**Background**

A grocery chain with several hundred large stores loses sales to empty shelf places, wrong labels and stock in the wrong bay. Staff find these by walking the aisles with a handheld reader. The chain wants a self-driving shelf-scanning inventory robot that photographs the shelves while shoppers are in the store. It will buy on a framework contract of 300 robots a year.

**Goals**

- Photograph one side of an aisle in a single pass at 0.4 m/s, from 400 to 700 mm away, from the floor to the reserve stock on top of 1.8 m shelving.
- Work three hours on a charge, at a mean 300 W from a 25.6 V supply.
- Reach at least 1 m/s between aisles.
- Turn round on the spot within a 1 m circle.
- Climb 1:12 ramps and cross 13 mm door sills, the most that access rules allow.

**Constraints**

- At most 700 mm long, 620 mm wide and 2.15 m high, and at most 90 kg.
- A shopper leaning on it with 100 N at 1.5 m height should not tip it.
- Person detection and stopping to performance level d of ISO 13849-1. If it does touch someone, it must stop while the contact is still soft.
- Staff must be able to push a stopped or flat robot out of the way.
- The charging docks are already chosen. They give 29.2 V at up to 15 A through two sprung blades, 34 mm apart and 60 mm above the floor, which reach 40 mm into the robot's front.
- A worn tyre must be changed in the store without taking the cameras' mounting down, since aligning them again takes a specialist.
- Indoor use, up to 35 °C.
- Works cost of 25,000 euros at this volume, with tooling written off over two years.

The designer's answer:

**What the aisle asks**

At the 90 kg limit the robot weighs 883 N. A 1:12 ramp takes 73 N of push and rolling about 18 N, so the drives must hold 91 N. Three hours at 300 W is 900 Wh. The lean is the hard one: 100 N at 1.5 m is 150 N m on a narrow machine.

**Floor to top stock in one pass**

One camera on a lift would be cheap in cameras. But at 400 mm a 38° lens sees a strip about 275 mm long, which passes in 0.7 s, and in that time the lift would have to travel 1.7 m. So the cameras are fixed: ten from 350 to 1,790 mm at 160 mm pitch, and two in the foot at 100 and 185 mm.

The top camera tilts up 15° at the reserve stock. One more level camera would raise the robot to about 2.08 m and worsen its balance. The tilt opens the widest gap between pictures, and a 38° upright view closes it at 400 mm (tan 19° + tan 4° = 0.41, against 160/400). Twenty-five lamps at 61 mm pitch and six depth sensors share the face.

**A tall tower on one edge**

A tower in the middle of the base would look into its own hood, about 915 mm high, and lose the low shelves. It therefore stands on the left edge, 26 mm proud of the lower shell.

The 12 kg battery lies along the right flank, 143 mm off centre, which moves the centre of gravity back by 12 × 143 / 80 = 21 mm. I estimate that it still lies 28 mm to the left. The casters swivel at 170 mm from the centreline. Taking that as the tipping edge, an 80 kg robot goes over at 785 × 0.142 / 1.5 = 74 N. About 11 kg of ballast, 200 mm right of the centreline, would reach 100 N but bring it to 91 kg. The full allowed width would give only about 99 N. Together they should do it: base and casters, but not the tower, must go out 30 mm a side and carry 6 kg of that ballast, for (785 × 0.172 + 59 × 0.4) / 1.5 = 106 N. That margin hangs on my 28 mm, so the centre of gravity must be measured before the ballast is fixed. The shell then passes the tower's face by 4 mm, still outside the cameras' 38° view. Lengthwise a caster that trails inward leaves only 844 × 0.167 / 1.5 = 94 N, and less once the wheels' rockers lean about 3° to their stops. So base and casters must go out at both ends too: 52 mm each, up to the 700 mm allowed, gives 844 × 0.219 / 1.5 = 123 N before that lean. What the lean takes off has to be worked out, and a pull test all round must confirm the result.

Two 40 mm aluminium profiles form the spine. A 100 N push bends them with 96 N m at the gussets' upper bolts, about 9 MPa against a yield of about 170, so strength is ample. Their slots take ribs and brackets at any height, and pins set the camera heights.

**Six wheels on a sill**

Two driven wheels and four casters turn the robot about the middle of the axle, and its farthest corner sweeps a 0.78 m circle. Steered wheels would add motors for no gain.

On a rigid chassis, a 13 mm sill under the front casters lifts the drive wheels 7 mm off the floor (13 × 217/392). Sprung wheels would let the tower sway. So each side stands on two rockers without springs. A swing arm carries the drive and a 100 mm front caster. A tail arm carries a 75 mm rear caster, and its jaw rides on a roller behind the axle. The drive wheel can go 15 mm above the line of its casters and 11 mm below it. I estimate 203 N on the left tyre and 154 N on the right.

**A drive in half the track**

From the gearbox face to the centreline there is 103 mm. The motor with brake and encoder is 120 mm long, so two in line do not fit. Right-angle 24:1 gearboxes turn the motors along the robot.

The motor gives 0.32 × 24 × 0.9 = 6.9 N m at the wheel, and the driver holds it to 5, with 12 for seconds. On 200 mm wheels that is 100 N against the 91 N needed. 3,000 rpm gives 1.3 m/s.

Two 6004 bearings in a milled block carry the wheel, so the gearbox carries torque only. The outer one sees 203 × 58/22 = 535 N, small against a static rating near 5 kN.

**Stopping before the touch, and at it**

Two PL d lidars hang through opposite corners of the lower deck and scan 224 mm above the floor through a slot about 24 mm high. One at the front could not see astern. Together they cover both ends and both flanks.

A foot or low pallet lies under that beam. Depth cameras watch there, and without their all-clear the safety controller allows only 0.15 m/s. Each end of the skirt is a bumper with 12 mm of travel, held out by about 15 N, whose switches open after 2 mm. With a grip of 0.6 on the driven tyres, the brakes need 0.15² / (2 × 2.7) = 4 mm. That leaves about 6 mm for switching delay.

The brakes are spring applied. A sprung key on the tower releases them from the battery's standby output, so a stopped robot can be pushed.

**Power and wires**

A 25.6 V, 45 Ah pack holds 1,152 Wh. It feeds a 30 A main fuse, a key switch and a board that fuses each circuit. Fifteen amps from the dock refill it in about three hours. Lamps run at 36 V from board to board, and their heat goes into the aluminium rail behind them.

Five capture modules in the tower gather its cameras' USB leads, so the pictures reach the base by network cable. One 16-core cable serves the buttons.

**Making three hundred a year**

The cost aim rules out injection moulds for covers over half a metre across. Hood, lower shell and skirts are 3 mm ABS, vacuum formed and trimmed. That asks for leaning sides (6° on the shell, 3° on the skirt) and generous radii. The lugs cemented inside the lower shell have oversize holes, because formed covers scatter. Only small pieces such as the handle, the sensor pods and the front lens are injection moulded.

Decks, walls, ribs and the tower's cover are laser-cut 5052 sheet, bent where needed, which takes no press tools of their own. The floor is 7.94 mm 6061 plate. Rockers, forks and bearing blocks are milled from 6061, since their bores must line up. The tyres are moulded rubber on turned hubs.

**Building it, and changing a tyre**

The floor plate comes first, with walls, drives, casters and bumpers. The lower deck follows, then the spine, built on a bench with its cameras and lamps. Equipment, upper deck, tower covers and base covers close it.

The floor plate is open at the sides, so a wheel slides off its axle in place once the skirts are off. On the right, four screws free the guard. On the left, the foot's covers come off first, and then four screws free the foot bracket, which carries the two lowest cameras.

**Check against the brief**

- Scan height and distance at 0.4 m/s: to be tested with the chosen lens, which needs at least 38°, since the top two pictures then overlap by only 6 mm at 400 mm.
- Three hours at 300 W: met, 1,152 Wh against 900.
- Speed: met, 1.3 m/s.
- Turning circle: met, 0.78 m, growing to 0.95 at most.
- Ramp: met, 100 N against 91 as the driver is set, and 138 N at the motors' own rating.
- 13 mm sill: to be tested forwards. Missed in reverse by my estimate, so the robot turns and takes sills forwards.
- Size: met, 596 × 549 × 1,915 mm, growing to 587 wide without the strips, and to 700 long at most.
- Mass: to be weighed with all changes on board. The nominal figure is 80 kg, which I use for loads: the pieces come to about 79, and wiring makes up the rest. The ballast makes it 86, leaving 4 for the other changes.
- 100 N lean: missed. It tips toward the tower at about 74 N and lengthwise below 87 N, since a first wheel lifts sooner and lets the rockers lean.
- PL d: the lidars are rated, but the whole chain is still to be assessed. Missed below the beam, where the depth cameras are not safety rated. PL d lidars low at each end must take over there. Room for them among casters, bumpers and dock contacts is not yet found, nor are they costed.
- Soft contact: to be tested at 0.15 m/s at the ends, missed there at 0.4 m/s, and missed on the flanks. From 0.4 m/s the brakes need 0.4² / (2 × 2.7) = 30 mm against 12 of travel, so the lidars must slow the robot to 0.15 m/s before anyone is within reach. The bumpers slide only fore and aft and the tower's foot is fixed, so the flanks rely on the lidars. Pressure-sensitive strips must stop the drives there, and fit the 33 mm of width then left, about 16 mm a side. Whether so thin a strip keeps a turning robot's touch soft must be tried.
- Pushing by hand: to be tested. The stop button must be out and the pack's standby output live. How long that output lasts in a flat pack must be settled with its maker.
- Dock: met. The contacts span the blade height and lie 24 mm behind the skirt. They must move out with the longer front, since the blades reach only 40 mm in.
- Tyre change: met on the right, missed on the left. There the tower stays up, but the two foot cameras come off with their bracket and must be aligned again. They need their own bracket, which stays up beside the wheel; its room is to be worked out.
- 35 °C: to be tested. Lamp temperature is the point to measure.
- Cost: not costed. Formed covers and bent sheet serve it, but the parts list must be priced against the 25,000 euros before release, with tooling spread over 600 robots.

**Not yet in the model below**

- Wider and longer base with ballast and the dock contacts moved out, low lidars, pressure strips, slowing to 0.15 m/s near people: these hold up release.
- The foot cameras' own bracket: holds up the series, not a trial.

design.py (build123d, millimetres) builds the pieces and their assembly, and ends with product, the parts list, where each made piece names the folder of its shop programs. Its other words: bodies: what moves as one, the first standing still; joins: how the copies of a body hold; joints: a tree, each at 0 in the pose drawn; holds_by: the pair that keeps a setting, or hand, or load; stops: copies that meet at the end of a range; loops: pins that close a linkage; couples: gears, screws, belts and cables; followers: pushed along until they touch; rolls: how it runs on the floor; springs: their two ends; order: each copy with the way it comes from, and how far; show: about six seconds of the product at work; along: threaded on before the wire is fixed; yearly: how many are made in a year; spec: the ratings, loads, sizes and flows of such a product; drives: what moves each axis; unit: two parts of one bought reducer or screw; harnesses: wires and cables with their ends, holds and runs, cut to length. Part 1 of 5:

FILE: design.py
"""Shelf-scanning inventory robot: a two-wheeled base with a fixed camera tower on its left. x is forward, y left, z up."""
from collections import defaultdict
from contextlib import contextmanager
from functools import cache
from math import asin, cos, degrees, radians, sin, sqrt, tan

from build123d import *


# ---------------------------------------------------------------- stock and standards
GAUGE_16, GAUGE_14, GAUGE_11, PLATE = 1.52, 1.9, 3.04, 7.94
BOARD = 1.6
EDGE_BREAK = 0.3  # on cut edges that a hand meets, where the piece is too large to tumble; the programs cut it
PITCH = {3: 0.5, 4: 0.7, 5: 0.8, 6: 1.0, 8: 1.25}
TAP_DRILL = {3: 2.5, 4: 3.3, 5: 4.2, 6: 5.0, 8: 6.8}
CLEAR = {3: 3.4, 4: 4.5, 5: 5.5, 6: 6.6, 8: 9.0}
CLINCH = {4: (5.4, 7.9), 5: (6.4, 8.7)}  # shank, body
TAPPING_PILOT = 2.3
LOCK_WASHER, SPRING_WASHER = (10.8, 6.5, 1.8), (9, 4.3, 0.5)  # outside, bore, thickness
LARGE_WASHER = {4: (12, 4.3, 1), 5: (15, 5.3, 1)}  # ISO 7093
GROMMET_HOLE, SMALL_GROMMET_HOLE, STUD_GROMMET_HOLE = 42, 22, 10

# ---------------------------------------------------------------- skin of the base
WALL, GAP, BOND = 3, 1.5, 0.1
MOULDED_WALL, MOULD_DRAFT = 2.5, 1
FRONT, REAR, HALF_WIDTH, BOW = 294, -274, 259, 6  # the plan at the light strip
FRONT_R, REAR_R, BROW_R = 34, 80, 80
LEAN, HATCH_LEAN, SKIRT_DRAFT = 6, 10, 3
SKIRT_Z, SKIRT_TOP, SKIRT_SOLE, SKIRT_R, LEDGE_W = 36, 212, 30, 18, 45
# Each half of the skirt is a bumper, proud of the shell by more than its stroke. Over the right wheel the front half laps the rear one;
# on the left both end behind the tower's foot
SKIRT_PROUD, SKIRT_LAP, SKIRT_END_X, SKIRT_ROOM = 14, 3, 137, 15
SKIRT_HALF = {1: HALF_WIDTH + WALL + GAP, -1: HALF_WIDTH}
STRIP_Z, SHELL_Z, STRIP_DEPTH, SEAM_Z = 239, 251, 8, 606
LOWER_ROWS = [(215, 295, 6), (425, 288, 9), (635, 269, 12)]  # height, front, bow of the front
HOOD_ROWS = [(580, 275, 12), (765, 258, 12), (950, 208, 12)]
CROWN = [(-260, 815), (0, 902), (260, 909)]  # the hood's top, from the side
SCOOP_X, SCOOP_LEAN, SCOOP_R = 262, 19, 40
SHELL_ROLL, SILL = 6, 12  # the lower shell's top edge rolls in, and runs on as a sill under the air slot in the right flank
FRONT_PANEL, FRONT_PANEL_Z, FRONT_PANEL_LEAN, FRONT_BOARD_X = (196, 132, 16), 758, 10, 228  # wide, high, corner
REAR_PANEL, REAR_PANEL_Z = (242, 134, 24), 425
HATCH_HALF, HATCH_TOP, HATCH_R = 135, 816, 12
HATCH_SCREW_Y, HATCH_SCREW_Z, HATCH_TAB = 122, 648, (120, 22)
HATCH_STOP, HATCH_STOP_Y = (44, 22), 86
HANDLE, HANDLE_Z, HANDLE_SCREWS = (136, 62, 28), 770, [(-55, 9), (55, 9)]
REAR_SLOT, SIDE_SLOT, SENSOR_NOTCH = (-115, 115, 12), (-135, 185, 9), (-42, 42, 23)  # from, to, height over the seam
SLOT_RUN = 12
DOCK_NOTCH, DOCK_NOTCH_R = (120, 88), 8  # wide, top
# Lock and towing nose end where the skirt's top edge stands at full stroke. A key's bow of 24 turns in the one hole, an M8 eye in the other.
SWITCH_Y, SWITCH_Z, SKIRT_HOLE, SERVICE_X = 160, 148, 26, REAR - 2

# ---------------------------------------------------------------- skin of the tower
TOWER_HALF, TOWER_FACE, TOWER_R, HEIGHT = 143, 285, 45, 1915
COVER_IN = 132
TOWER_BACK = COVER_IN - GAUGE_16
HEM_R, HEM_LEG = 1.6, 8
CHEEK_Z, CHEEK_Y, COVER_Z, CAP_T = 241, 146, 660, 8
COVER_TOP = HEIGHT - CAP_T
CABLE_NOTCH = (120, 220, 10)  # in the cover's lower edge, under the hood
VENT, VENT_X, VENT_Z, VENT_PITCH, VENTS = (54, 2.5), 33, 1790, 7.5, 15
TOP_SCREW_Z, COVER_SCREW_X = 1862, 25
PORT_Y, PORT_D, PORT_T = 204, 26, 2
PEEP_Y, PEEP_Z, PEEP_D = 246, 1155, 10
BUTTON_Y, BUTTON_ZS, BUTTON_HOLE = 220, {"Stop": 1400, "Reset": 1490, "Release": 1590}, 22.5  # on the tower's forward face, IEC 60947-5-1 cut-outs
FACE_BACK, FACE_T, FACE_HALF, FACE_SAG, FACE_SEAM = 271, 12, 136, 6, 1013
FACE_SCREW_X, FACE_SCREW_DZ, FACE_SEAT, FACE_SEAT_D = 128, 8, 7, 11
LAMP_X, LAMP_PITCH, LAMPS_A_BOARD = 56, 61, 5
LAMP_ZS = [316 + LAMP_PITCH * k for k in range(25)]
CAMERA_X = -92
CAMERA_ZS = [350 + 160 * k for k in range(10)]
FOOT_CAMERA_ZS = [100, 185]
PINHOLE_X, PINHOLE_Z = -60, 780
DEPTH_X = -35
DEPTH_ZS = [305] + [568 + LAMPS_A_BOARD * LAMP_PITCH * k for k in range(5)]
LAMP_MOUTH, CAMERA_MOUTH, DEPTH_MOUTH, MOUTH_FLARE, MOUTH_LAND = (28, 28, 9), (22, 20, 6), (34, 48, 5), 30, 1.5
BEZEL, BEZEL_SEAT, BEZEL_T, BEZEL_SCREW_DZ = (58, 92, 6), 5.8, 1.5, 38
POD_Y, POD_WIDTH, POD_TOP, POD_R = 216, 112, HEIGHT - 2, 6
FRONT_POD = (54, 1850, 22, 1822)  # reach, top of the slant, reach at its foot, underside
REAR_POD = (24, 1881, 6, 1855)
POD_WINDOW, POD_WINDOW_Z, POD_EYE = (70, 34, 4), 1877, (42, 17)
POD_SCREWS = [(188, 1900), (250, 1900), (261, 1887)]
FOOT_R, FOOT_Y, FOOT_KNEE, FOOT_FACE_T, FOOT_EYE, FOOT_FUNNEL = 16, 257, 60, 6, 18, 24

# ---------------------------------------------------------------- chassis
FLOOR_Z, FLOOR_INSET, FLOOR_TONGUE = 40, 20, (244, 274)
FLOOR_TOP = FLOOR_Z + PLATE
DECK_Z, UPPER_TOP = 243, 580
DECK_TOP, UPPER_Z = DECK_Z + GAUGE_11, UPPER_TOP - GAUGE_11
DECK_NOTCH = (TOWER_HALF + 3, COVER_IN - 5)
FLANGE, FLANGE_HOLE = 30, 18
WALL_X, WALL_Y, WALL_LENGTH, WALL_WINDOW, WALL_WINDOW_Z = 116, -21, 316, (216, 114, 5), 120
WALL_BOLT_DYS = (-135, -71, 71, 135)
WALL_BOLTS = [(s * (WALL_X - FLANGE_HOLE), WALL_Y + dy) for dy in WALL_BOLT_DYS for s in (1, -1)]
WALL_TOE, WALL_MID = 90, (FLOOR_TOP + DECK_Z) / 2
GUARD_Y, GUARD_Z, GUARD_SCREW_Y, GUARD_SCREW_DZ = -231, 70, -165, 54
GUARD_TOP, GUARD_LID = SKIRT_TOP + WALL, (100, 184)  # both wheels' guards fold in level with the lidar slot's floor: half length, inner edge
TOW_BAR, TOW_L, TOW_NOSE, TOW_BOLT_XS = 25.4, 66, (20, 20), (-240, -220)  # the nose seats the collar of a DIN 580 M8 eye
TOW_Z = FLOOR_TOP + TOW_BAR / 2
PILLAR_D, PILLARS = 19.05, [(141, -178), (-141, -178)]
PROFILE, UPRIGHT_X, UPRIGHT_Y, NUT_PITCH = 40, 88, 160, 18
UPRIGHT_SIDE, UPRIGHT_FACE, UPRIGHT_BACK = UPRIGHT_X + PROFILE / 2, UPRIGHT_Y + PROFILE / 2, UPRIGHT_Y - PROFILE / 2
UPRIGHT_LENGTH, UPRIGHT_THREAD = COVER_TOP - FLOOR_TOP, 22
NUT_HOLES = [(0, NUT_PITCH / 2), (0, -NUT_PITCH / 2)]
UPRIGHTS = [(UPRIGHT_X, UPRIGHT_Y), (-UPRIGHT_X, UPRIGHT_Y)]
T_SLOT = [(4.1, 21), (4.1, 17), (10.5, 17), (10.5, 12.7), (5, 7.2)]  # half of a slot 8
GUSSET_TOE, GUSSET_HEAD, GUSSET_STEP = -40, 56, 305
GUSSET_NUT_ZS, GUSSET_FOOT_YS, GUSSET_HEAD_YS = (335, 530), (-25, 108), (72, 108)
GUSSET_BOLT_X = UPRIGHT_SIDE + FLANGE_HOLE
CORRIDOR_Y, CORRIDOR_Z = 58, 292

# ---------------------------------------------------------------- drives and casters
WHEEL_D, WHEEL_W, TRACK, RIM_D = 200, 40, 410, 180
AXLE_Z = WHEEL_D / 2
RIM_T, WEB_T, BOSS_D, BOSS_L, SPOKE_HOLE, SPOKE_R, SPOKES = 8, 8, 44, 30, 36, 52, 6
GEAR_Y, GEAR_RATIO, GEAR_SIZE, GEAR_PILOT, GEAR_PCD, GEAR_SHAFT, GEAR_KEY = 103, 24, 60, 40, 52, 14, 5  # size 60 planetary output face
MOTOR_BACK, MOTOR_X, MOTOR_PCD = 70, 50, 70
AXLE_D, BEARING_D, BEARING_W, SPACER_L, COLLAR_D = 20, 42, 12, 10, 26  # bearing 6004
JOURNAL_D, HOUSING_D = 20.01, 42.03  # 20 k6; the outer rings slide in and are bonded with retaining compound
RELIEF_D = 6.5  # where the keyway's broach runs out
AXLE_START, SHOULDER, SOCKET_DEPTH, KEYWAY_DEPTH = 5, 38, 27, 21  # along the axle, from the gearbox's face
BLOCK_L = SHOULDER + 2 * BEARING_W + SPACER_L
HUB_AT = (TRACK - WHEEL_W) / 2 - GEAR_Y
AXLE_END = HUB_AT + BOSS_L - 1
KEY, KEY_L, KEY_SEAT, HUB_KEYWAY, AXLE_KEYWAY = 6, 22, 3.5, 12.8, 9.3  # DIN 6885
KEY_AT = HUB_AT + 14
BLOCK_NOSE, BLOCK_CORNER, BLOCK_BOLT_X, BLOCK_THREAD, DOWEL_D, DOWEL_L = 54, 6, 43.5, 17, 6, 16
BLOCK_BOLTS, BLOCK_DOWELS = [(BLOCK_BOLT_X, y) for y in (-22, 0, 22)], [(BLOCK_BOLT_X, y) for y in (-11, 11)]
DOWEL_SLOT = (7, DOWEL_D)  # of each pair of dowels one locates in a reamed hole; the other clocks in a slot that points at it
CAP_D, CAP_H, END_THREAD, LEAD_IN = 30, 4, 15, 0.5
ENDS, SIDES = {"front": 1, "rear": -1}, {"left": 1, "right": -1}
CASTER_D, CASTER_H, CASTER_X, CASTER_WELL = {1: 100, -1: 75}, {1: 121, -1: 100}, {1: 200, -1: -192}, {1: 79, -1: 69}  # front, rear
CASTER_Y, CASTER_TRAIL, CASTER_PLATE, CASTER_BOLTS = 170, 25, 60, 44

# ---------------------------------------------------------------- rockers
# Each side stands on two rockers, without springs. The swing arm carries the drive and the front caster; the tail arm carries the
# rear caster, and its jaw bears on a roller behind the axle. So all six wheels share the load on any floor, and all hold the tower up.
# The drive wheel goes 15 above the line of its casters for the top of a 1:12 ramp or a 13 mm threshold, and 11 below it for a dip.
BUMP, DROOP = 3.9, 2.9
PIVOT_X, TAIL_X, PIVOT_Z, PIVOT_D, PIVOT_L = 130, -138, 82, 12, 50
ROLLER_X, ROLLER_D, ROLLER_W, ROLLER_STUD, ROLLER_SHANK = -46, 19, 11, 20, 10  # stud roller KR 19: a plain shank of 8 h7, then M8
ROLLER_SEAT, ROLLER_THREAD = ROLLER_SHANK + 1, 12  # reamed 8 H7 for the shank, and tapped behind that
TAIL_RATIO = (PIVOT_X - ROLLER_X) / (ROLLER_X - TAIL_X)
BLOCK_TAIL, BLOCK_STEP, BLOCK_STEP_X = 12, 2, -27  # round the roller's stud, and set back from the tail arm
ARM_T, ARM_HEEL, ARM_TOP, ARM_NOSE, ARM_R, JAW = 25, 33, CASTER_H[-1], 24, 7, (9, 19)  # jaw: reach past the roller's middle, height over it
ARM_Y, ARM_Z = GEAR_Y - ARM_T / 2, AXLE_Z - GEAR_SIZE / 2
SEAT_BOLTS, SEAT_THREAD = [(-16, 0), (16, 0)], 14
BUSH_D, BUSH_L, BUSH_FLANGE = 15, 12, (18, 1.5)  # ISO 2795
FORK, FORK_BASE, FORK_THREAD, FORK_GAP = (26, 52, 47), 8, 10, ARM_T + 2 * BUSH_FLANGE[1] + 0.2
FORK_BOLTS, FORK_DOWELS = [(x, y) for x in (-7, 7) for y in (-20, 20)], [(0, -9), (0, 9)]
BUFFER_D, BUFFER_H, BUFFER_STUD = 25, 15, 10
BUFFER_GAP = ARM_Z - FLOOR_TOP - BUFFER_H
DROOP_STOPS = [(round(PIVOT_X - BUFFER_GAP / tan(radians(DROOP)) + BUFFER_D / 2), s * (GEAR_Y + BLOCK_L / 2)) for s in (1, -1)]  # under the bearing blocks
BUMP_STOPS = [(round(TAIL_X - BUFFER_GAP / tan(radians(BUMP * TAIL_RATIO)) + BUFFER_D / 2), s * (ARM_Y - 3)) for s in (1, -1)]  # under the tail arms

# ---------------------------------------------------------------- bumpers
# Both are built alike on a beam between the rockers, whose x points outward; the front one stands higher, over its larger casters.
BEAM_SETBACK, BEAM_Z, BEAM_LIFT, BEAM_HALF, BEAM_Y = 86, 100, {1: 18, -1: 0}, 31, 74
BEAM_TOP = BEAM_Z + PLATE
END_AT = {1: Pos(FRONT - BEAM_SETBACK, 0, BEAM_LIFT[1]), -1: Pos(REAR + BEAM_SETBACK) * Rot(Z=180)}
POSTS, POST_HEX, POST_H = [(-18, 65), (-18, -65)], 19.05, {way: BEAM_Z + lift - FLOOR_TOP for way, lift in BEAM_LIFT.items()}
GUIDE_X, GUIDE_Y, GUIDE_RAIL, GUIDE_RAIL_HOLES = 9, 42, (80, 15, 10), [(-20, 0), (20, 0)]  # miniature ball guide, size 15
CARRIAGE, CARRIAGE_X, CARRIAGE_HOLES = (58, 32, 16), 10, [(x, y) for x in (-12.5, 12.5) for y in (-12.5, 12.5)]
CARRIER_Z = BEAM_TOP + CARRIAGE[2]
CARRIER_TOP = CARRIER_Z + GAUGE_11
CARRIER_TAIL, CARRIER_BAY, CARRIER_NOTCH, CARRIER_LIP = -50, (-5, 100), (26, 22), (190, 95)  # bay, notch: x, y; lip: half length, lower edge
SKIRT_LUG_REACH, NOSE_LUG_Y, FLANK_TAB, SKIRT_SCREW_Z = 9.4, 113, 30, 107
BUMPER_ROD_D, BUMPER_ROD_L, BUMPER_SLEEVE = 5, 40, (8, 5.3, 25)
BUMPER_SEAT, BUMPER_SPRING_L = BEAM_HALF + LARGE_WASHER[4][2], BUMPER_ROD_L - GAUGE_11
BUMPER_FACE, BUMPER_STROKE = BUMPER_SEAT + BUMPER_SPRING_L, BUMPER_SPRING_L - BUMPER_SLEEVE[2]
BUMPER_SPRING_D, BUMPER_WIRE, BUMPER_COILS, BUMPER_FREE = 11, 0.8, 12, 60  # a pair holds the skirt out with 15 N
# The plungers rest on the carrier's lip and open their contacts after 2 of its 12 mm.
BUMPER_SWITCH, BUMPER_SWITCH_X, BUMPER_SWITCH_Y, BUMPER_HOLES, PLUNGER = (50, 22, 14), 25, 12, [(-20, -7), (0, 7)], (6, 28)

# ---------------------------------------------------------------- inside the tower
RUNG_ZS, RUNG_H, RUNG_R = [281, 619, 803, FACE_SEAM, 1250, 1540, 1720], 36, 10
PORT_Z, COVER_SCREW_ZS = RUNG_ZS[4], [RUNG_ZS[2], RUNG_ZS[4], RUNG_ZS[5]]
CHEEK_SCREW_ZS = [RUNG_ZS[0] - NUT_PITCH / 2, RUNG_ZS[1] + NUT_PITCH / 2]
COVER_STANDOFF = (5, UPRIGHT_BACK - COVER_IN - LARGE_WASHER[5][2], 8)  # thread, length, stud
CHEEK_SPACER_D, CHEEK_SPACER_L = 12, TOWER_HALF - GAUGE_16 - UPRIGHT_SIDE - GAUGE_14
TRUNK_X, CHANNEL_Y, TIE_SLOT, TIE_BRIDGE, MOUNT_H = 48, 240, (3, 8), 10, 5.5
RAIL_Z, RAIL_TOP, RAIL_WEB, RAIL_FACE, RAIL_EDGE = 262, 1826, 74, 243, -54
RAIL_NUT_ZS, RAIL_GROMMET = [330, 700, 1100, 1450, 1780], (210, 1192)
LAMP_BOARD, LAMP_BOARD_X, LAMP_PAD_T = (54, 290), 43, 0.5
LAMP_BOARD_ZS = LAMP_ZS[2::LAMPS_A_BOARD]
LAMP_BOARD_HOLES = [(17, -112), (17, 112), (17, 0)]
LAMP_SOCKETS = [(17, -132), (17, 132)]
MODULE_ZS, MODULE_Y = [420, 790, 1080, 1400, 1710], 212
PIN_D, PIN_L, PIN_PROUD, CAMERA_PINS, RAIL_PINS = 4, 20, 3.4, (65, 90), (0, 8)  # pins in the uprights: so far under each camera; which of them the lamp rail takes
PEEP_PLATE_H = 40
SENSOR_T, CAMERA_SEAT, CAMERA_SHELF, CAMERA_NUT, TOP_TILT = 22, 222, 22, 45, 15
CAMERA_HOLES, DEPTH_HOLES, PORT_HOLES = [(-11, -11), (11, 11)], [(-28, 0), (28, 0)], [(-9, -9), (9, 9)]
PLUG_HOLE = 18
FAN, FAN_T, FAN_BORE, FAN_Z, FAN_NUT_Z = 80, 25, 76, 1850, 1876
BAFFLE_Z, BAFFLE_GROMMET = 1783, (-45, 155)
FAN_HOLES = [(a * 35.75, b * 35.75) for a in (1, -1) for b in (1, -1)]  # 80 mm fan, 71.5 square
FOOT_SEAT, FOOT_STANDOFF, FOOT_Z, FOOT_NUT_ZS = 235, 42, 60, (105, 185)
FOOT_SCREWS = [(x, z) for x in (62, -62) for z in (72, 145)]
LID_TIES = [(-48, 208), (48, 208)]  # they keep the foot cameras' leads under the lidar's beam
RIM_BOLTS = [(110, 265), (-110, 265)]

# ---------------------------------------------------------------- equipment in the base
BATTERY, BATTERY_Y, BATTERY_FEET, FOOT_PAD = (260, 170, 200), -143, (-118, -40, 40, 118), (20, 160, 4)  # along the right flank, against the tower's weight
BATTERY_Z = DECK_TOP + GAUGE_16 + FOOT_PAD[2]
STRAP_W, STRAP_T, STRAP_R, STRAP_HALF, STRAP_FOOT = 38.1, 1.5, 3, BATTERY[0] / 2 + 0.5, 20.5
STRAP_BOLTS = [(s * (STRAP_HALF + 12.5), BATTERY_Y) for s in (1, -1)]
PAD_T = 4  # 6 mm foam, squeezed by a third
STRAP_H = BATTERY_Z - DECK_TOP + BATTERY[2] + PAD_T
# The lidars hang head down through opposite corners of the lower deck, their blind quarters inward: each sees one end and one whole flank.
LIDAR, LIDAR_BASE, LIDAR_HEAD, LIDAR_WELL = (80, 80, 95), 44, (76, 70), 82  # the envelope of a compact PL d scanner; it scans 67 from its foot
LIDAR_STANDOFF, LIDAR_POSTS, LIDAR_HOLES = 45, [(47, 0), (-20, 47), (-20, -47)], [(x, y) for x in (-28, 28) for y in (-28, 28)]
LIDAR_Z = DECK_TOP + LIDAR_STANDOFF
LIDARS_AT = {1: Pos(227, 196) * Rot(Z=45), -1: Pos(-207, -190) * Rot(Z=225)}
CONTACT_BLOCK, CONTACT_X, CONTACT_Y, CONTACT_W, CONTACT_BOLT_Y = (25, 92, 25), 260, 17, 24, 38
SWITCH_BARREL, SWITCH_HOLES = 52, [(26, 0), (-26, 0)]
SWITCH_X = SERVICE_X + SWITCH_BARREL - GAUGE_14
SWITCH_BOLTS = [(SWITCH_X + 16, SWITCH_Y + s * 15) for s in (1, -1)]
POWER_BOARD, POWER_AT, STANDOFF_H = (110, 170), (-198, -12), 8  # its fuses lie right behind the rear panel
POWER_HOLES = [(a * 50, b * 80) for a in (1, -1) for b in (1, 0, -1)]
STATUS_BOARD, STATUS_WINDOW, FRAME_DEPTH, FRAME_LAP, FRAME_LEDGE = (170, 100), (146, 84, 6), 22, 7, 5
STATUS_HOLES = [(a * 80, b * 45) for a in (1, -1) for b in (1, -1)]
INTAKE_AT = (48, -6)
DECK_GROMMETS = [(165, 0), (165, -75), (-170, 105)]
UPPER_GROMMETS = [(185, 130), (-178, 165)]
DECK_VENT, DECK_VENTS = (56, 9), [(-125 + 15 * k, 8) for k in range(12)]
FINS = {"Image computer": 25, "Navigation computer": 15}
EYE_X, EYE_Z = 229, SEAM_Z + 11
EYE_BOLTS = [(EYE_X - 18, s * 26) for s in (1, -1)]
HATCH_BOLTS = [(x, s * HATCH_SCREW_Y) for s in (1, -1) for x in (-204, -190)]
LUG, LUG_REACH, LUG_TAIL, INSERT_HOLE, LUG_PIN_HOLE = 20, 20, 9, 5, PIN_D + 0.1  # the pin is set in epoxy
LUG_HOLE, STUD_FLOAT = 6.4, 4  # for the formed covers' scatter: a lug shifts 1.2 every way under its washer, two of the hood's grommets 2 along their slots
BACKSTOP_PLAY, BACKSTOP_SPACER = 0.6, (16, 4.3, 5)
SHELL_LUGS, HOOD_LUGS, PANEL_LUG_YS = [(-85, -1), (155, -1), (165, 1)], [(-125, -1), (195, -1), (195, 1)], (70, -70)  # x, side
EAR, EAR_T = 14, 4
# Bought units in flanged cases: size, and where they stand. The ears lie along their x.
CASES = {
    "Motor driver": ((104, 64, 30), Pos(226, -16, DECK_TOP) * Rot(Z=90)),
    "Safety controller": ((106, 80, 50), Pos(213, 92, DECK_TOP)),
    "Converter": ((70, 62, 26), Pos(-42, 6, DECK_TOP)),
    "Charge diode": ((70, 40, 26), Pos(175, -172, DECK_TOP) * Rot(Z=90)),
    "Contactor": ((40, 40, 45), Pos(238, -112, DECK_TOP), Pos(238, -172, DECK_TOP)),
    "Lamp driver": ((90, 40, 26), Pos(0, 100, DECK_TOP)),
    "Main fuse": ((50, 24, 24), Pos(-170, 175, DECK_TOP) * Rot(Z=90)),
    "Image computer": ((190, 125, 75), Pos(-70, -98, UPPER_TOP)),
    "Navigation computer": ((130, 105, 55), Pos(135, -100, UPPER_TOP)),
    "Network switch": ((192, 44, 50), Pos(0, 72, UPPER_TOP)),
    "Speaker": ((56, 56, 30), Pos(-165, 35, UPPER_TOP) * Rot(Z=90)),
    "Capture module": ((140, 44, 26), *[Plane((RAIL_WEB, MODULE_Y, z), (0, 0, 1), (-1, 0, 0)).location for z in MODULE_ZS]),
}
X, Y, Z = Vector(1, 0, 0), Vector(0, 1, 0), Vector(0, 0, 1)
PLUGS = {"USB-C": (9, 3.4, 7), "USB-A": (13, 5.6, 12), "RJ45": (12, 11, 13), "XT60": (16, 8.6, 8), "XT90": (21.4, 10.4, 10), "MR30": (14, 5.8, 6),
         "M8 4": (8, 8, 7), "M8 6": (8, 8, 7), "ferrule": (5, 5, 10), "JST XH 2": (7.7, 6, 5), "JST XH 4": (12.7, 6, 5), "JST XH 8": (22.7, 6, 5), "JST PH 3": (8.2, 4.9, 4.5),
         "Mini-Fit 2x1": (10, 5.8, 9), "Mini-Fit 2x2": (10, 10, 9), "Mega-Fit 2x1": (13.1, 7.7, 11), "Micro-Fit 2x1": (7.3, 4.3, 6), **{f"Micro-Fit 2x{n}": (3 * n + 1.3, 7.3, 6) for n in range(2, 8)}}
# Sockets of the bought units: plug, mouth, way out, way along the pins.
SOCKETS = {
    "Shelf camera": {"usb": ("USB-C", (-14.5, 0, 8), -X, Y)},
    "Port camera": {"usb": ("USB-C", (0, -13, 11), -Y, X)},
    "Depth sensor": {"usb": ("USB-C", (0, 0, 0), -Z, X)},
    "Capture module": {**{f"usb{k}": ("USB-A", (-55 + 22 * k, 0, 26), Z, Y) for k in range(6)}, "net": ("RJ45", (-70, -8, 16), -X, Y)},
    "Motor stator": {"phases": ("MR30", (36, 0, 77), X, Y)},
    "Motor brake": {"coil": ("Micro-Fit 2x1", (36, 0, 95), X, Y)},
    "Motor encoder": {"signal": ("Micro-Fit 2x4", (36, 0, 112.5), X, Y)},
    "Lidar": {"safe": ("M8 6", (-14, 10, 0), -Z, Y), "net": ("M8 4", (-14, -10, 0), -Z, Y)},
    "Bumper switch": {"contact": ("JST XH 2", (-11, 0, 14), Z, Y)},
    "Main switch": {"in": ("ferrule", (10, 0, 40), Z, X), "out": ("ferrule", (-10, 0, 40), Z, X)},
    "Main fuse": {"in": ("ferrule", (-17, 0, 24), Z, X), "out": ("ferrule", (17, 0, 24), Z, X)},
    "Battery": {"out": ("XT90", (-70, 60, 200), Z, Y), "standby": ("Micro-Fit 2x1", (100, 65, 200), Z, Y), "can": ("Micro-Fit 2x2", (70, 65, 200), Z, Y)},
    "Converter": {"power": ("Mini-Fit 2x2", (-24, -18, 26), Z, X)},
    "Charge diode": {"in": ("Mega-Fit 2x1", (22, 0, 26), Z, Y), "plus": ("ferrule", (-22, -9, 26), Z, X), "minus": ("ferrule", (-22, 9, 26), Z, X)},
    "Contactor": {"in": ("ferrule", (10, 12, 45), Z, X), "out": ("ferrule", (10, -12, 45), Z, X), "coil": ("Micro-Fit 2x2", (-12, 0, 45), Z, Y)},
    "Safety controller": {n: (plug, (x, y, 50), Z, X) for n, plug, x, y in (  # no two of its plugs are alike
        ("front", "Micro-Fit 2x5", -12, 0), ("rear", "Micro-Fit 2x6", -38, 0), ("power", "Mini-Fit 2x1", -40, -26), ("buttons", "Micro-Fit 2x7", -34, 26),
        ("brakes", "JST XH 2", -10, 26), ("coils", "Micro-Fit 2x4", 4, -26), ("drive", "JST XH 8", 34, -26), ("net", "RJ45", 16, 24), ("floor", "Micro-Fit 2x2", 16, 0))},
    "Motor driver": {**{n + side: (plug, (s * x, y, 30), Z, X) for side, s in SIDES.items() for n, plug, x, y in (("phases ", "MR30", 36, -20), ("encoder ", "Micro-Fit 2x4", 18, 0))},
                     "safe": ("JST XH 8", (0, -20, 30), Z, X), "power": ("XT60", (-36, 20, 30), Z, X), "usb": ("USB-C", (36, 20, 30), Z, X)},
    "Lamp driver": {"in": ("Micro-Fit 2x2", (32, 0, 26), Z, X), "out": ("Micro-Fit 2x1", (-5, 0, 26), Z, X)},
    "Image computer": {"power": ("Mini-Fit 2x1", (70, 62.5, 22), Y, X), "net": ("RJ45", (0, 62.5, 40), Y, X), "fan": ("JST XH 2", (27, -62.5, 40), -Y, X)},
    "Navigation computer": {"power": ("Mini-Fit 2x1", (-20, 52.5, 14), Y, X), "net": ("RJ45", (-50, 52.5, 30), Y, X), "serial": ("JST PH 3", (5, 52.5, 14), Y, X),
                            "eye": ("USB-A", (15, 52.5, 34), Y, X), "driver": ("USB-A", (48, 52.5, 16), Y, X), "speaker": ("USB-A", (-22, 52.5, 34), Y, X),
                            "can": ("Micro-Fit 2x2", (27, 52.5, 14), Y, X), "floor": ("JST XH 4", (65, 30, 20), X, Y), "fan": ("JST XH 2", (27, -52.5, 30), -Y, X)},
    "Network switch": {**{f"net{k}": ("RJ45", (-85 + 17 * k, 0, 50), Z, X) for k in range(10)}, "power": ("Mini-Fit 2x1", (87, 0, 50), Z, Y)},
    "Speaker": {"usb": ("USB-C", (0, -28, 18), -Y, X)},
    "Fan": {"power": ("JST XH 2", (27, -40, 12), -Y, X)},
    **{f"{name} block": {"contacts": (f"Micro-Fit 2x{n}", (0, -15, -22), -Y, X)} for name, n in (("Stop", 3), ("Reset", 1), ("Release", 5))},
}


# ================================================================ features used all over
ON, UNDER = (Align.CENTER, Align.CENTER, Align.MIN), (Align.CENTER, Align.CENTER, Align.MAX)
CUT = Mode.SUBTRACT


def facing(at, way, across=None):
    """A place at a point, its z along way; on an upright or leaning face its y points up."""
    way = Vector(way).normalized()
    if across is None:
        across = X if abs(way.Z) > 0.999 else Z.cross(way)
    return Plane(at, across, way).location


def spots(place, points, lift=0):
    return [place * Pos(x, y, lift) for x, y in points]


def turned(places):
    return [place * Rot(X=180) for place in places]


def in_plan(places):
    return [(p.position.X, p.position.Y) for p in places]


def rod(d, z0, z1, mode=Mode.ADD, at=((0, 0),)):
    with Locations(*[(x, y, min(z0, z1)) for x, y in at]):
        Cylinder(d / 2, abs(z1 - z0), align=ON, mode=mode)


def pierce(places, d, reach=10):
    """Through holes along each place's z."""
    with Locations(*places):
        Cylinder(d / 2, 2 * reach, mode=CUT)


def blind(places, d, depth):
    """Drilled holes with their points, going in against each place's z."""
    with Locations(*places):
        Cylinder(d / 2, depth, align=UNDER, mode=CUT)
        with Locations((0, 0, -depth)):
            Cone(0, d / 2, d / 2 / tan(radians(59)), align=UNDER, mode=CUT)


def drill_depth(d, thread):
    return thread + 3 * PITCH[d]


def tapped(places, d, thread):
    blind(places, TAP_DRILL[d], drill_depth(d, thread))
    with Locations(*places):
        Cylinder(d / 2, thread, align=UNDER, mode=CUT)


def screw_boss(high):
    """A moulded boss with draft, cored for a tapping screw."""
    Cone(2.9, 2.9 + high / 110, high, align=ON)
    Cone(TAPPING_PILOT / 2, TAPPING_PILOT / 2 - 0.11, 11, align=ON, mode=CUT)


def rims(part, d, z):
    """The round edges of that diameter at that height."""
    return [e for e in part.edges().filter_by(GeomType.CIRCLE) if abs(e.radius - d / 2) < 0.002 and abs(e.arc_center.Z - z) < 0.002]


def round_corners(sketch, corners):
    for point, radius in corners:
        fillet(sketch.vertices().sort_by_distance((point.X, point.Y, 0))[0], radius)


def folded(plane, points, t, radii=None):
    """The section of a folded strip. One face runs through the points, the metal lies to its left; radii are inside radii."""
    points = [Vector(p) for p in points]
    lefts = [Z.cross(b - a).normalized() for a, b in zip(points, points[1:])]
    mitres = [lefts[0], *((a + b) / (1 + a.dot(b)) for a, b in zip(lefts, lefts[1:])), lefts[-1]]
    others = [p + m * t for p, m in zip(points, mitres)]
    with BuildSketch(plane) as section:
        Polygon(*points, *others[::-1], align=None)
        for k, r in enumerate(radii or [t] * (len(points) - 2), 1):
            inner, outer = (others[k], points[k]) if lefts[k - 1].cross(lefts[k]).Z > 0 else (points[k], others[k])
            round_corners(section, [(inner, r), (outer, r + t)])
    return section.sketch


def window(plane, size, at=((0, 0),), grow=0):
    with BuildSketch(plane) as outline:
        with Locations(*at):
            RectangleRounded(size[0] + 2 * grow, size[1] + 2 * grow, size[2] + grow)
    return outline.sketch


def ears(name, lift=0):
    """Where the two screws of each copy of a flanged case stand."""
    size, *places = CASES[name]
    return [p for place in places for p in spots(place, [(s * (size[0] + EAR) / 2, s * -size[1] / 4) for s in (1, -1)], lift)]


# ================================================================ the skin
def half_width(z):
    return HALF_WIDTH - (z - SHELL_Z) * tan(radians(LEAN))


def rear_x(z, lean=LEAN):
    return REAR + (SEAM_Z - SHELL_Z) * tan(radians(LEAN)) + (z - SEAM_Z) * tan(radians(lean))


def on_rear(z, lean=LEAN):
    """A place in the middle of the flat rear, looking out."""
    return facing((rear_x(z, lean), 0, z), (-cos(radians(lean)), 0, sin(radians(lean))))


def plan(z=0, inset=0, front=FRONT, rear=REAR, half=HALF_WIDTH, bow=BOW, sharp=False):
    """A level section of the base: bowed front, straight sides and rear."""
    radius, y = (half ** 2 + bow ** 2) / (2 * bow) - inset, half - inset
    corner = front - inset - radius + sqrt(radius ** 2 - y ** 2)
    with BuildSketch(Plane.XY.offset(z)) as section:
        with BuildLine():
            Polyline((corner, y), (rear + inset, y), (rear + inset, -y), (corner, -y))
            ThreePointArc((corner, -y), (front - inset, 0), (corner, y))
        make_face()
        fillet(section.vertices().group_by(Axis.X)[0], REAR_R - inset)
        if not sharp:
            fillet(section.vertices().group_by(Axis.X)[-1], max(FRONT_R - inset, 8))
    return section.sketch


@cache
def lower_body(inset=0):
    """The lower shell's outer body; with inset, the room inside it."""
    with BuildPart() as body:
        loft([plan(z, inset / cos(radians(LEAN)), front, rear_x(z), half_width(z), bow) for z, front, bow in LOWER_ROWS])
        scoop = Plane(facing((SCOOP_X, 0, SEAM_Z), (cos(radians(SCOOP_LEAN)), 0, sin(radians(SCOOP_LEAN)))))
        split(bisect_by=scoop.offset(-inset), keep=Keep.BOTTOM)
        split(bisect_by=Plane.XY.offset(SEAM_Z - GAP / 2 - inset), keep=Keep.BOTTOM)
        fillet(body.faces().filter_by(scoop)[0].edges().filter_by(GeomType.LINE, reverse=True), SCOOP_R - inset)
        fillet(body.faces().sort_by(Axis.Z)[-1].edges(), SHELL_ROLL - inset)
    return body.part


def shell_mouth():
    shift = (SILL - SHELL_ROLL) / 2
    return Pos(0, shift) * plan(SEAM_Z, SHELL_ROLL, SCOOP_X, rear_x(SEAM_Z), half_width(SEAM_Z) - shift, bow=1)


@cache
def hood_body(inset=0):
    side, back = inset / cos(radians(LEAN)), inset / cos(radians(HATCH_LEAN))
    with BuildPart() as body:
        loft([plan(z, side, front, rear_x(z, HATCH_LEAN) + back - side, half_width(z), bow, sharp=True) for z, front, bow in HOOD_ROWS])
        with BuildSketch(Plane.XZ):
            with BuildLine():
                crown = ThreePointArc(*[(x, z - inset) for x, z in CROWN])
                Polyline(crown @ 1, (CROWN[2][0], HEIGHT), (CROWN[0][0], HEIGHT), crown @ 0)
            make_face()
        extrude(amount=HALF_WIDTH, both=True, mode=CUT)
        top = body.faces().sort_by(Axis.Z)[-1]
        fillet(top.edges().sort_by(Axis.X)[-1], BROW_R - inset)
        flank = body.faces().sort_by(Axis.Y)[0]
        fillet(flank.edges().sort_by(Axis.Z)[-1], FRONT_R - inset)  # runs on round the top and down both front corners
    return body.part


def skirt_inset(z):
    return (SKIRT_TOP - z) * tan(radians(SKIRT_DRAFT))


def skirt_plan(way, z=0, inset=0):
    """Each half is trimmed from a short tub of its own."""
    ends = (FRONT + SKIRT_PROUD, -REAR_R - 2 * SKIRT_LAP) if way > 0 else (FRONT_R + BOW + 2 * SKIRT_LAP, REAR - SKIRT_PROUD)
    return plan(z, inset, *ends, SKIRT_HALF[way])


@cache
def skirt_body(way, inset=0):
    with BuildPart() as body:
        loft([skirt_plan(way, z, skirt_inset(z) + inset) for z in (SKIRT_SOLE + inset, STRIP_Z)])
        fillet(body.edges().group_by(Axis.Z)[0], SKIRT_R - inset)
    return body.part


def tower_plan(z=0, grow=0, face=TOWER_FACE):
    with BuildSketch(Plane.XY.offset(z)) as section:
        with Locations((0, TOWER_BACK - grow)):
            Rectangle(2 * (TOWER_HALF + grow), face - TOWER_BACK + grow, align=(Align.CENTER, Align.MIN))
        fillet(section.vertices().group_by(Axis.Y)[0], TOWER_R + grow)
    return section.sketch


def shell_of(body, z0):
    """The wall of a body from that height up, parted for the tower."""
    with BuildPart() as shell:
        add(body())
        split(bisect_by=Plane.XY.offset(z0))
        add(body(WALL), mode=CUT)
        extrude(tower_plan(0, GAP), amount=HEIGHT, mode=CUT)
    return shell.part


def slot_points(slot):
    """A notch with slanted ends in the edge over the seam, drawn on past the edge."""
    a, b, high = slot
    return [(a - 2 * SLOT_RUN, SEAM_Z - 2 * high), (b + 2 * SLOT_RUN, SEAM_Z - 2 * high), (b - SLOT_RUN, SEAM_Z + high), (a + SLOT_RUN, SEAM_Z + high)]


def seam_notch(plane, slot):
    with BuildSketch(plane) as notch:
        Polygon(*slot_points(slot), align=None)
        fillet(notch.vertices().group_by(Axis.Y)[-1], 6)
    return notch.sketch


def hatch_opening():
    return window(Plane.YZ, (2 * HATCH_HALF + GAP, 2 * (HATCH_TOP - SEAM_Z) + GAP, HATCH_R), [(0, SEAM_Z)])


def front_opening(grow=0):
    return window(Plane.YZ, FRONT_PANEL, [(0, FRONT_PANEL_Z)], grow)


def rear_opening():
    return window(Plane.YZ, REAR_PANEL, [(0, REAR_PANEL_Z)])


def dock_opening():
    return window(Plane.YZ, (*DOCK_NOTCH, DOCK_NOTCH_R), [(0, DOCK_NOTCH[1] / 2)])


SKIRT_HOLES = [facing((REAR - SKIRT_PROUD + skirt_inset(z), y, z), -X) for y, z in ((SWITCH_Y, SWITCH_Z), (0, TOW_Z))]
FRONT_BOARD_AT = facing((FRONT_BOARD_X, 0, FRONT_PANEL_Z - 5), (cos(radians(FRONT_PANEL_LEAN)), 0, sin(radians(FRONT_PANEL_LEAN))))
REAR_BOARD_AT = on_rear(REAR_PANEL_Z) * Pos(Z=-WALL - BOND - FRAME_DEPTH)
HATCH_AT = on_rear(SEAM_Z, HATCH_LEAN) * Pos(Z=-WALL)


def up_hatch(z):
    return (z - SEAM_Z) / cos(radians(HATCH_LEAN))


# ================================================================ covers of the base
def make_hood():
    with BuildPart() as hood:
        add(shell_of(hood_body, SEAM_Z + GAP / 2))
        extrude(front_opening(), amount=FRONT, mode=CUT)
        extrude(seam_notch(Plane.YZ, SENSOR_NOTCH), amount=FRONT, mode=CUT)
        extrude(seam_notch(Plane.XZ, SIDE_SLOT), amount=HALF_WIDTH, mode=CUT)
        extrude(hatch_opening(), amount=REAR, mode=CUT)
    return hood.part


def make_lower_shell():
    with BuildPart() as shell:
        add(shell_of(lower_body, SHELL_Z))
        extrude(shell_mouth(), amount=-2 * WALL, mode=CUT)
        with Locations((0, -HATCH_HALF - GAP / 2)):
            Box(-REAR, 2 * HALF_WIDTH, SEAM_Z, align=(Align.MAX, Align.MIN, Align.MIN), mode=CUT)
    return shell.part


def make_rear_panel():
    with BuildPart() as panel:
        add(shell_of(lower_body, SHELL_Z))
        extrude(shell_mouth(), amount=-2 * WALL, mode=CUT)
        split(bisect_by=Plane.YZ, keep=Keep.BOTTOM)
        split(bisect_by=Plane.XZ.offset(HATCH_HALF - GAP / 2), keep=Keep.BOTTOM)
        extrude(rear_opening(), amount=REAR, mode=CUT)
    return panel.part


def foot_gap():
    return window(Plane.XY, (2 * SKIRT_END_X, 2 * (TOWER_FACE - TOWER_BACK), 4), [(0, TOWER_FACE)])


def flank_screws(way):
    """Where a screw goes through each flank of a skirt into its carrier, in the beam's frame"""
    y, draft = SKIRT_HALF[way] - skirt_inset(SKIRT_SCREW_Z + BEAM_LIFT[way]), radians(SKIRT_DRAFT)
    return [facing((CARRIER_TAIL + FLANK_TAB / 2, s * y, SKIRT_SCREW_Z), (0, s * cos(draft), -sin(draft))) for s in (1, -1)]


def half_skirt(way):
    with BuildPart() as skirt:
        add(skirt_body(way))
        split(bisect_by=Plane.XY.offset(SKIRT_Z))
        split(bisect_by=Plane.XY.offset(SKIRT_TOP), keep=Keep.BOTTOM)
        add(skirt_body(way, WALL), mode=CUT)
        split(bisect_by=Plane(facing((-way * SKIRT_LAP, 0, 0), X * way)))
        extrude(foot_gap(), amount=SKIRT_TOP, mode=CUT)
        pierce([END_AT[way] * p for p in flank_screws(way)], CLEAR[5])
    return skirt.part


def make_front_skirt():
    with BuildPart() as skirt:
        add(half_skirt(1))
        extrude(dock_opening(), amount=FRONT + SKIRT_PROUD, mode=CUT)
    return skirt.part


def make_rear_skirt():
    with BuildPart() as skirt:
        add(half_skirt(-1))
        pierce(SKIRT_HOLES, SKIRT_HOLE)
    return skirt.part


def ledge(way):
    """The black floor of the lidar slot, cemented on a skirt's rim. It slides on past the lidar, and clears the wheel guard and the other ledge over the whole stroke."""
    with BuildPart() as ring:
        extrude(skirt_plan(way), amount=WALL)
        extrude(skirt_plan(way, inset=LEDGE_W), amount=WALL, mode=CUT)
        split(bisect_by=Plane(facing((SKIRT_LAP + SKIRT_ROOM * (way > 0), 0, 0), X * way)))
        extrude(foot_gap(), amount=WALL, mode=CUT)
        with BuildSketch():
            x, y, _ = LIDARS_AT[way].position
            SlotCenterPoint((0, y), (x + way * SKIRT_ROOM, y), LIDAR_WELL)
        extrude(amount=WALL, mode=CUT)
        extrude(window(Plane.XY, (2 * (WALL_X + 2 + SKIRT_ROOM), 2 * (5 - GUARD_Y), 4)), amount=WALL, mode=CUT)
    return ring.part


def make_front_ledge():
    return ledge(1)


def make_rear_ledge():
    return ledge(-1)


def make_hatch():
    with BuildPart() as hatch:
        with BuildSketch() as outline:
            with Locations((0, GAP)):
                Rectangle(2 * HATCH_HALF - GAP / 2, up_hatch(HATCH_TOP) - GAP, align=(Align.CENTER, Align.MIN))
            fillet(outline.vertices().group_by(Axis.Y)[-1], HATCH_R)
            Polygon(*[(y, z - SEAM_Z) for y, z in slot_points(REAR_SLOT)], align=None, mode=CUT)
        extrude(amount=WALL)
        rod(CLEAR[4], 0, WALL, CUT, [(s * HATCH_SCREW_Y, up_hatch(HATCH_SCREW_Z)) for s in (1, -1)])
        rod(CLEAR[3], 0, WALL, CUT, [(x, up_hatch(HANDLE_Z) + y) for x, y in HANDLE_SCREWS])
    return hatch.part


def make_hatch_tab():
    """Cemented behind the hatch's top edge; it tucks under the hood."""
    with BuildPart() as tab:
        extrude(window(Plane.XY, (*HATCH_TAB, 4)), amount=WALL)
    return tab.part


def make_hatch_stop():
    """Cemented behind the hood's edge; the hatch's top lands on it."""
    with BuildPart() as stop:
        extrude(window(Plane.XY, (*HATCH_STOP, 4)), amount=WALL)
    return stop.part


def handle_body(inset=0):
    wide, high, deep = HANDLE
    with BuildPart() as body:
        loft([window(Plane.XY, (wide, high, 8), grow=-inset), window(Plane.XY.offset(deep), (wide - 14, high - 22, 8), [(0, -6)], -inset)])
        if inset:
            split(bisect_by=Plane.XY.offset(deep - inset), keep=Keep.BOTTOM)
        fillet(body.edges().group_by(Axis.Z)[-1], 4 - inset)
    return body.part


def make_handle():
    wide, high, deep = HANDLE
    with BuildPart() as handle:
        add(handle_body())
        add(handle_body(MOULDED_WALL), mode=CUT)
        extrude(window(Plane.XY, (wide - 44, high / 2, 5), [(0, -high / 2)]), amount=deep - 5, taper=3, mode=CUT)  # the fingers go in from below
        with Locations(*HANDLE_SCREWS):
            screw_boss(deep - 2)
    return handle.part


def make_front_lens():
    with BuildPart() as lens:
        extrude(front_opening(-0.5), amount=FRONT)
        add(hood_body(), mode=Mode.INTERSECT)
        add(hood_body(WALL), mode=CUT)
    return lens.part


def make_rear_lens():
    with BuildPart() as lens:
        extrude(window(Plane.XY, REAR_PANEL, grow=-0.5), amount=WALL)
    return lens.part


def light_box(seat, panel, depth):
    """A status panel's frame: the board screws to its back, and its rim laps both shell and lens."""
    with BuildPart() as box:
        extrude(window(seat, panel, grow=2 - FRAME_LEDGE), amount=depth)
        extrude(window(seat.offset(FRAME_DEPTH - WALL), panel, grow=FRAME_LAP), amount=depth - FRAME_DEPTH + WALL)
        extrude(window(seat.offset(2), panel, grow=-FRAME_LEDGE), amount=depth, mode=CUT)
        extrude(window(seat, STATUS_WINDOW), amount=2, mode=CUT)
        with Locations(seat):
            rod(9, 0, 10, at=STATUS_HOLES)
            rod(TAPPING_PILOT, 0, 10, CUT, STATUS_HOLES)
    return box.part


def make_front_frame():
    with BuildPart() as frame:
        add(light_box(Plane.XY, FRONT_PANEL, 2 * FRAME_DEPTH))
        add(hood_body(WALL + BOND).moved(FRONT_BOARD_AT.inverse()), mode=Mode.INTERSECT)
    return frame.part


def make_rear_frame():
    return light_box(Plane.XY, REAR_PANEL, FRAME_DEPTH)


def lug(lean, reach, bore, d):
    """A block that is cemented inside a formed cover, on the side that lay on the tool, or that backs its lower edge."""
    with BuildPart() as block:
        with BuildSketch(Plane.XZ):
            Polygon((-LUG_TAIL, 0), (reach, 0), (reach - LUG * tan(radians(lean)), LUG), (-LUG_TAIL, LUG), align=None)
        extrude(amount=LUG / 2, both=True)
        pierce([bore], d, 2 * LUG)
    return block.part


LUG_BORE, LUG_PIN_AT = Pos(Z=LUG), facing((-LUG_TAIL, 0, LUG / 2), -X)


def make_shell_lug():
    return lug(LEAN, LUG_REACH, LUG_BORE, LUG_HOLE)


def make_hood_lug():
    return lug(LEAN, LUG_REACH, LUG_BORE, INSERT_HOLE)


def make_skirt_lug():
    return lug(-SKIRT_DRAFT, SKIRT_LUG_REACH, LUG_PIN_AT, LUG_PIN_HOLE)


def skirt_lugs(way):
    """Two at the nose, which is bowed in front. They push on the carrier's lip, and their pins go into it."""
    z, half = SKIRT_SCREW_Z - LUG / 2, SKIRT_HALF[way]
    inset = skirt_inset(z + BEAM_LIFT[way]) + WALL + BOND + SKIRT_LUG_REACH
    bow_r, nose = (half ** 2 + BOW ** 2) / (2 * BOW) - inset, BEAM_SETBACK + SKIRT_PROUD - inset
    turn = asin(NOSE_LUG_Y / bow_r) if way > 0 else 0
    return [Pos(nose - bow_r * (1 - cos(turn)), s * NOSE_LUG_Y, z) * Rot(Z=s * degrees(turn)) for s in (1, -1)]


LUG_INSET = WALL / cos(radians(LEAN)) + BOND + LUG_REACH
HOOD_LUG_Z = SEAM_Z + 12
SHELL_LUGS_AT = [Pos(x, s * (half_width(UPPER_TOP) - LUG_INSET), UPPER_TOP) * Rot(Z=s * 90) for x, s in SHELL_LUGS]
HOOD_LUGS_AT = [Pos(x, s * (half_width(HOOD_LUG_Z) - LUG_INSET), HOOD_LUG_Z) * Rot(Z=s * 90) for x, s in HOOD_LUGS]
PANEL_LUGS_AT = [Pos(rear_x(UPPER_TOP) + LUG_INSET, y, UPPER_TOP) * Rot(Z=180) for y in PANEL_LUG_YS]

# Blocks on the lower deck, raised over the light strip, that take a knock on the lower shell or the rear panel; each is set to its cover.
BACKSTOPS_AT = [Pos(x, y, DECK_TOP + BACKSTOP_SPACER[2]) * Rot(Z=turn) * Pos(X=-LUG_INSET - BACKSTOP_PLAY) for x, y, turn in (
    (215, -HALF_WIDTH, -90), (-143, -HALF_WIDTH, -90), (160, HALF_WIDTH, 90), (-168, HALF_WIDTH, 90), (REAR, 112, 180), (REAR, -112, 180), (FRONT, 30, 0), (FRONT - 4, -208, 0))]


# ================================================================ covers of the tower
def hem(side):
    """The open hem that rounds a tower cover's edge beside the scanning face."""
    outer = HEM_R + GAUGE_16
    with BuildSketch() as section:
        with Locations((side * (TOWER_HALF - outer), TOWER_FACE - outer)):
            Circle(outer)
            Circle(HEM_R, mode=CUT)
            Rectangle(3 * outer, 2 * outer, align=(Align.CENTER, Align.MAX), mode=CUT)
            with Locations((-side * (HEM_R + GAUGE_16 / 2), 0)):
                Rectangle(GAUGE_16, HEM_LEG, align=(Align.CENTER, Align.MAX))
    return section.sketch


HEM_Y = TOWER_FACE - HEM_R - GAUGE_16
COVER_SCREWS_AT = [facing((s * COVER_SCREW_X, TOWER_BACK, z), -Y) for z in COVER_SCREW_ZS for s in (1, -1)]
TOP_SCREWS_AT = [facing((x, TOWER_BACK, TOP_SCREW_Z), -Y) for x, _ in UPRIGHTS]
PORT_AT, PEEP_AT = facing((TOWER_HALF, PORT_Y, PORT_Z), X), facing((-TOWER_HALF, PEEP_Y, PEEP_Z), -X)
BUTTONS_AT = {name: facing((TOWER_HALF, BUTTON_Y, z), X) for name, z in BUTTON_ZS.items()}


def make_tower_cover():
    with BuildPart() as cover:
        with BuildSketch(Plane.XY.offset(COVER_Z)):
            add(folded(Plane.XY, [(-TOWER_HALF, HEM_Y), (-TOWER_HALF, TOWER_BACK), (TOWER_HALF, TOWER_BACK), (TOWER_HALF, HEM_Y)], GAUGE_16, [TOWER_R - GAUGE_16] * 2))
            add([hem(1), hem(-1)])
        extrude(amount=COVER_TOP - COVER_Z)
        with BuildSketch(Plane.XZ.offset(-COVER_IN)):
            with Locations(*[(s * VENT_X, VENT_Z + k * VENT_PITCH) for s in (1, -1) for k in range(VENTS)]):
                SlotOverall(*VENT)
            with Locations((0, COVER_Z)):
                RectangleRounded(*CABLE_NOTCH)
        extrude(amount=GAUGE_16, mode=CUT)
        extrude(window(Plane.YZ, POD_WINDOW, [(POD_Y, POD_WINDOW_Z)]), amount=TOWER_HALF, both=True, mode=CUT)
        pierce([facing((s * TOWER_HALF, y, z), X) for y, z in POD_SCREWS for s in (1, -1)], CLEAR[3])
        pierce(COVER_SCREWS_AT, CLEAR[4])
        pierce(TOP_SCREWS_AT, CLEAR[5])
        pierce([PORT_AT], PORT_D)
        pierce([PEEP_AT], PEEP_D)
        pierce(BUTTONS_AT.values(), BUTTON_HOLE)
    return cover.part


CHEEK_MID = (CHEEK_Z + COVER_Z - 1) / 2


def make_tower_cheek():
    with BuildPart() as cheek:
        with BuildSketch():
            add(folded(Plane.XY, [(TOWER_HALF, CHEEK_Y), (TOWER_HALF, HEM_Y)], GAUGE_16))
            add(hem(1))
        extrude(amount=CHEEK_MID - CHEEK_Z, both=True)
        pierce([facing((TOWER_HALF, UPRIGHT_Y, z - CHEEK_MID), X) for z in CHEEK_SCREW_ZS], CLEAR[5])
    return cheek.part


FACE_SCREWS = [(s * FACE_SCREW_X, z) for z in sorted([z + FACE_SCREW_DZ for z in RUNG_ZS] + [FACE_SEAM - FACE_SCREW_DZ]) for s in (1, -1)]
LOWER_FACE, UPPER_FACE = (CHEEK_Z, FACE_SEAM - 0.5), (FACE_SEAM + 0.5, COVER_TOP - 0.5)
FACE_AT = facing((0, FACE_BACK, 0), Y)  # a face's own x points to the rear, its y up


def face_layout(span):
    """Where the openings and screws of one scanning face lie."""
    rows = {"lamps": [(-LAMP_X, z) for z in LAMP_ZS], "cameras": [(-CAMERA_X, z) for z in CAMERA_ZS], "depth": [(-DEPTH_X, z) for z in DEPTH_ZS],
            "bezel screws": [(-DEPTH_X, z + s * BEZEL_SCREW_DZ) for z in DEPTH_ZS for s in (-1, 1)], "screws": FACE_SCREWS,
            "holes": FACE_SCREWS + [(-PINHOLE_X, PINHOLE_Z)]}
    return {name: [p for p in points if span[0] < p[1] < span[1]] for name, points in rows.items()}


def funnel(mouth):
    with BuildPart() as opening:
        extrude(window(Plane.XY, mouth), amount=MOUTH_LAND)
        loft([window(Plane.XY.offset(MOUTH_LAND), mouth), window(Plane.XY.offset(FACE_T), mouth, grow=(FACE_T - MOUTH_LAND) * tan(radians(MOUTH_FLARE)))])
    return opening.part


def scanning_face(span):
    at = face_layout(span)
    with BuildPart() as face:
        with BuildSketch(Plane.XZ.offset(-span[1])):
            with BuildLine():
                hollow = ThreePointArc((FACE_HALF, FACE_T), (0, FACE_T - FACE_SAG), (-FACE_HALF, FACE_T))
                Polyline(hollow @ 1, (-FACE_HALF, 0), (FACE_HALF, 0), hollow @ 0)
            make_face()
        extrude(amount=span[1] - span[0])
        for mouth, points in ((LAMP_MOUTH, at["lamps"]), (CAMERA_MOUTH, at["cameras"])):
            opening = funnel(mouth)
            with Locations(*points):
                add(opening, mode=CUT)
        extrude(window(Plane.XY, DEPTH_MOUTH, at["depth"]), amount=FACE_T, mode=CUT)
        extrude(window(Plane.XY.offset(BEZEL_SEAT), BEZEL, at["depth"], 0.5), amount=FACE_T, mode=CUT)
        rod(TAPPING_PILOT, 0, FACE_T, CUT, at["bezel screws"])
        rod(CLEAR[4], 0, FACE_T, CUT, at["holes"])
        rod(FACE_SEAT_D, FACE_SEAT, FACE_T, CUT, at["screws"])
    return face.part


def make_lower_face():
    return scanning_face(LOWER_FACE)


def make_upper_face():
    return scanning_face(UPPER_FACE)


def make_depth_bezel():
    with BuildPart() as bezel:
        extrude(window(Plane.XY, BEZEL), amount=BEZEL_T)
        extrude(window(Plane.XY, DEPTH_MOUTH, grow=2), amount=BEZEL_T, mode=CUT)
        rod(CLEAR[3], 0, BEZEL_T, CUT, [(0, BEZEL_SCREW_DZ), (0, -BEZEL_SCREW_DZ)])
    return bezel.part


CAP_EDGE, CAP_SINK = 4, 18.2


def make_tower_cap():
    with BuildPart() as cap:
        with BuildSketch() as outline:
            add(tower_plan())
            fillet(outline.vertices().group_by(Axis.Y)[-1], 5)
        extrude(amount=CAP_T)
        fillet(cap.edges().group_by(Axis.Z)[-1], CAP_EDGE)
        with Locations(*spots(Pos(), UPRIGHTS, CAP_T)):
            CounterSinkHole(CLEAR[8] / 2, CAP_SINK / 2, counter_sink_angle=90)
    return cap.part


def pod_eye(shape, way):
    """The middle of a pod's slanted face, looking out and down."""
    reach, brow, foot, sole = shape
    return facing((way * (TOWER_HALF + (reach + foot) / 2), POD_Y, (brow + sole) / 2), (way * (brow - sole), 0, foot - reach))


def pod_body(shape, way, inset=0):
    reach, _, _, sole = shape
    root = Plane(facing((way * (TOWER_HALF - 2 * POD_R), POD_Y, (sole + POD_TOP) / 2), X * way))
    with BuildPart() as body:
        with BuildSketch(root):
            Rectangle(POD_WIDTH - 2 * inset, POD_TOP - sole - 2 * inset)
        extrude(amount=reach + 2 * POD_R - inset, taper=MOULD_DRAFT)
        split(bisect_by=Plane(pod_eye(shape, way)).offset(-inset), keep=Keep.BOTTOM)
        fillet(body.edges(), POD_R - inset)
    return body.part


def pod(shape, way, drilled=True):
    eye = pod_eye(shape, way)
    with BuildPart() as housing:
        add(pod_body(shape, way))
        add(pod_body(shape, way, MOULDED_WALL), mode=CUT)
        extrude(tower_plan(), amount=HEIGHT, mode=CUT)
        along_draw = Plane(facing((eye * Pos(Z=-MOULDED_WALL / 2)).position, X * way)).offset(-11)
        extrude(window(along_draw, (POD_EYE[0], POD_EYE[1] * abs(Plane(eye).z_dir.X), 3)), amount=22, taper=MOULD_DRAFT, mode=CUT)
        with Locations(*[facing((way * TOWER_HALF, y, z), X * way) for y, z in POD_SCREWS]):
            screw_boss(shape[0] - 2)
        if drilled:
            pierce(spots(eye, DEPTH_HOLES), CLEAR[3], WALL)
    return housing.part


def make_front_pod():
    return pod(FRONT_POD, 1)


def make_rear_pod():
    return pod(REAR_POD, -1)


def make_port_window():
    with BuildPart() as disc:
        rod(PORT_D + 12, 0, PORT_T)
    return disc.part


def make_foot_rim():
    inner, top = TOWER_HALF - GAUGE_11, SKIRT_TOP + WALL
    with BuildPart() as rim:
        extrude(folded(Plane.XZ.offset(-TOWER_FACE), [(inner, top), (inner, FLOOR_Z), (-inner, FLOOR_Z), (-inner, top)], GAUGE_11, [FOOT_R] * 2), amount=TOWER_FACE - FOOT_Y)
        with BuildSketch(Plane.YZ):  # its inner edge follows the skirt, which slides behind it
            Polygon((FOOT_Y, FOOT_KNEE), (FOOT_Y + (top - FOOT_KNEE) * tan(radians(SKIRT_DRAFT)), top), (FOOT_Y, top), align=None)
        extrude(amount=TOWER_HALF, both=True, mode=CUT)
        pierce(spots(Pos(), RIM_BOLTS, FLOOR_Z), CLEAR[5])
    return rim.part


FOOT_EYES_AT = spots(Pos(), [(-CAMERA_X, z) for z in FOOT_CAMERA_ZS], FOOT_FACE_T)
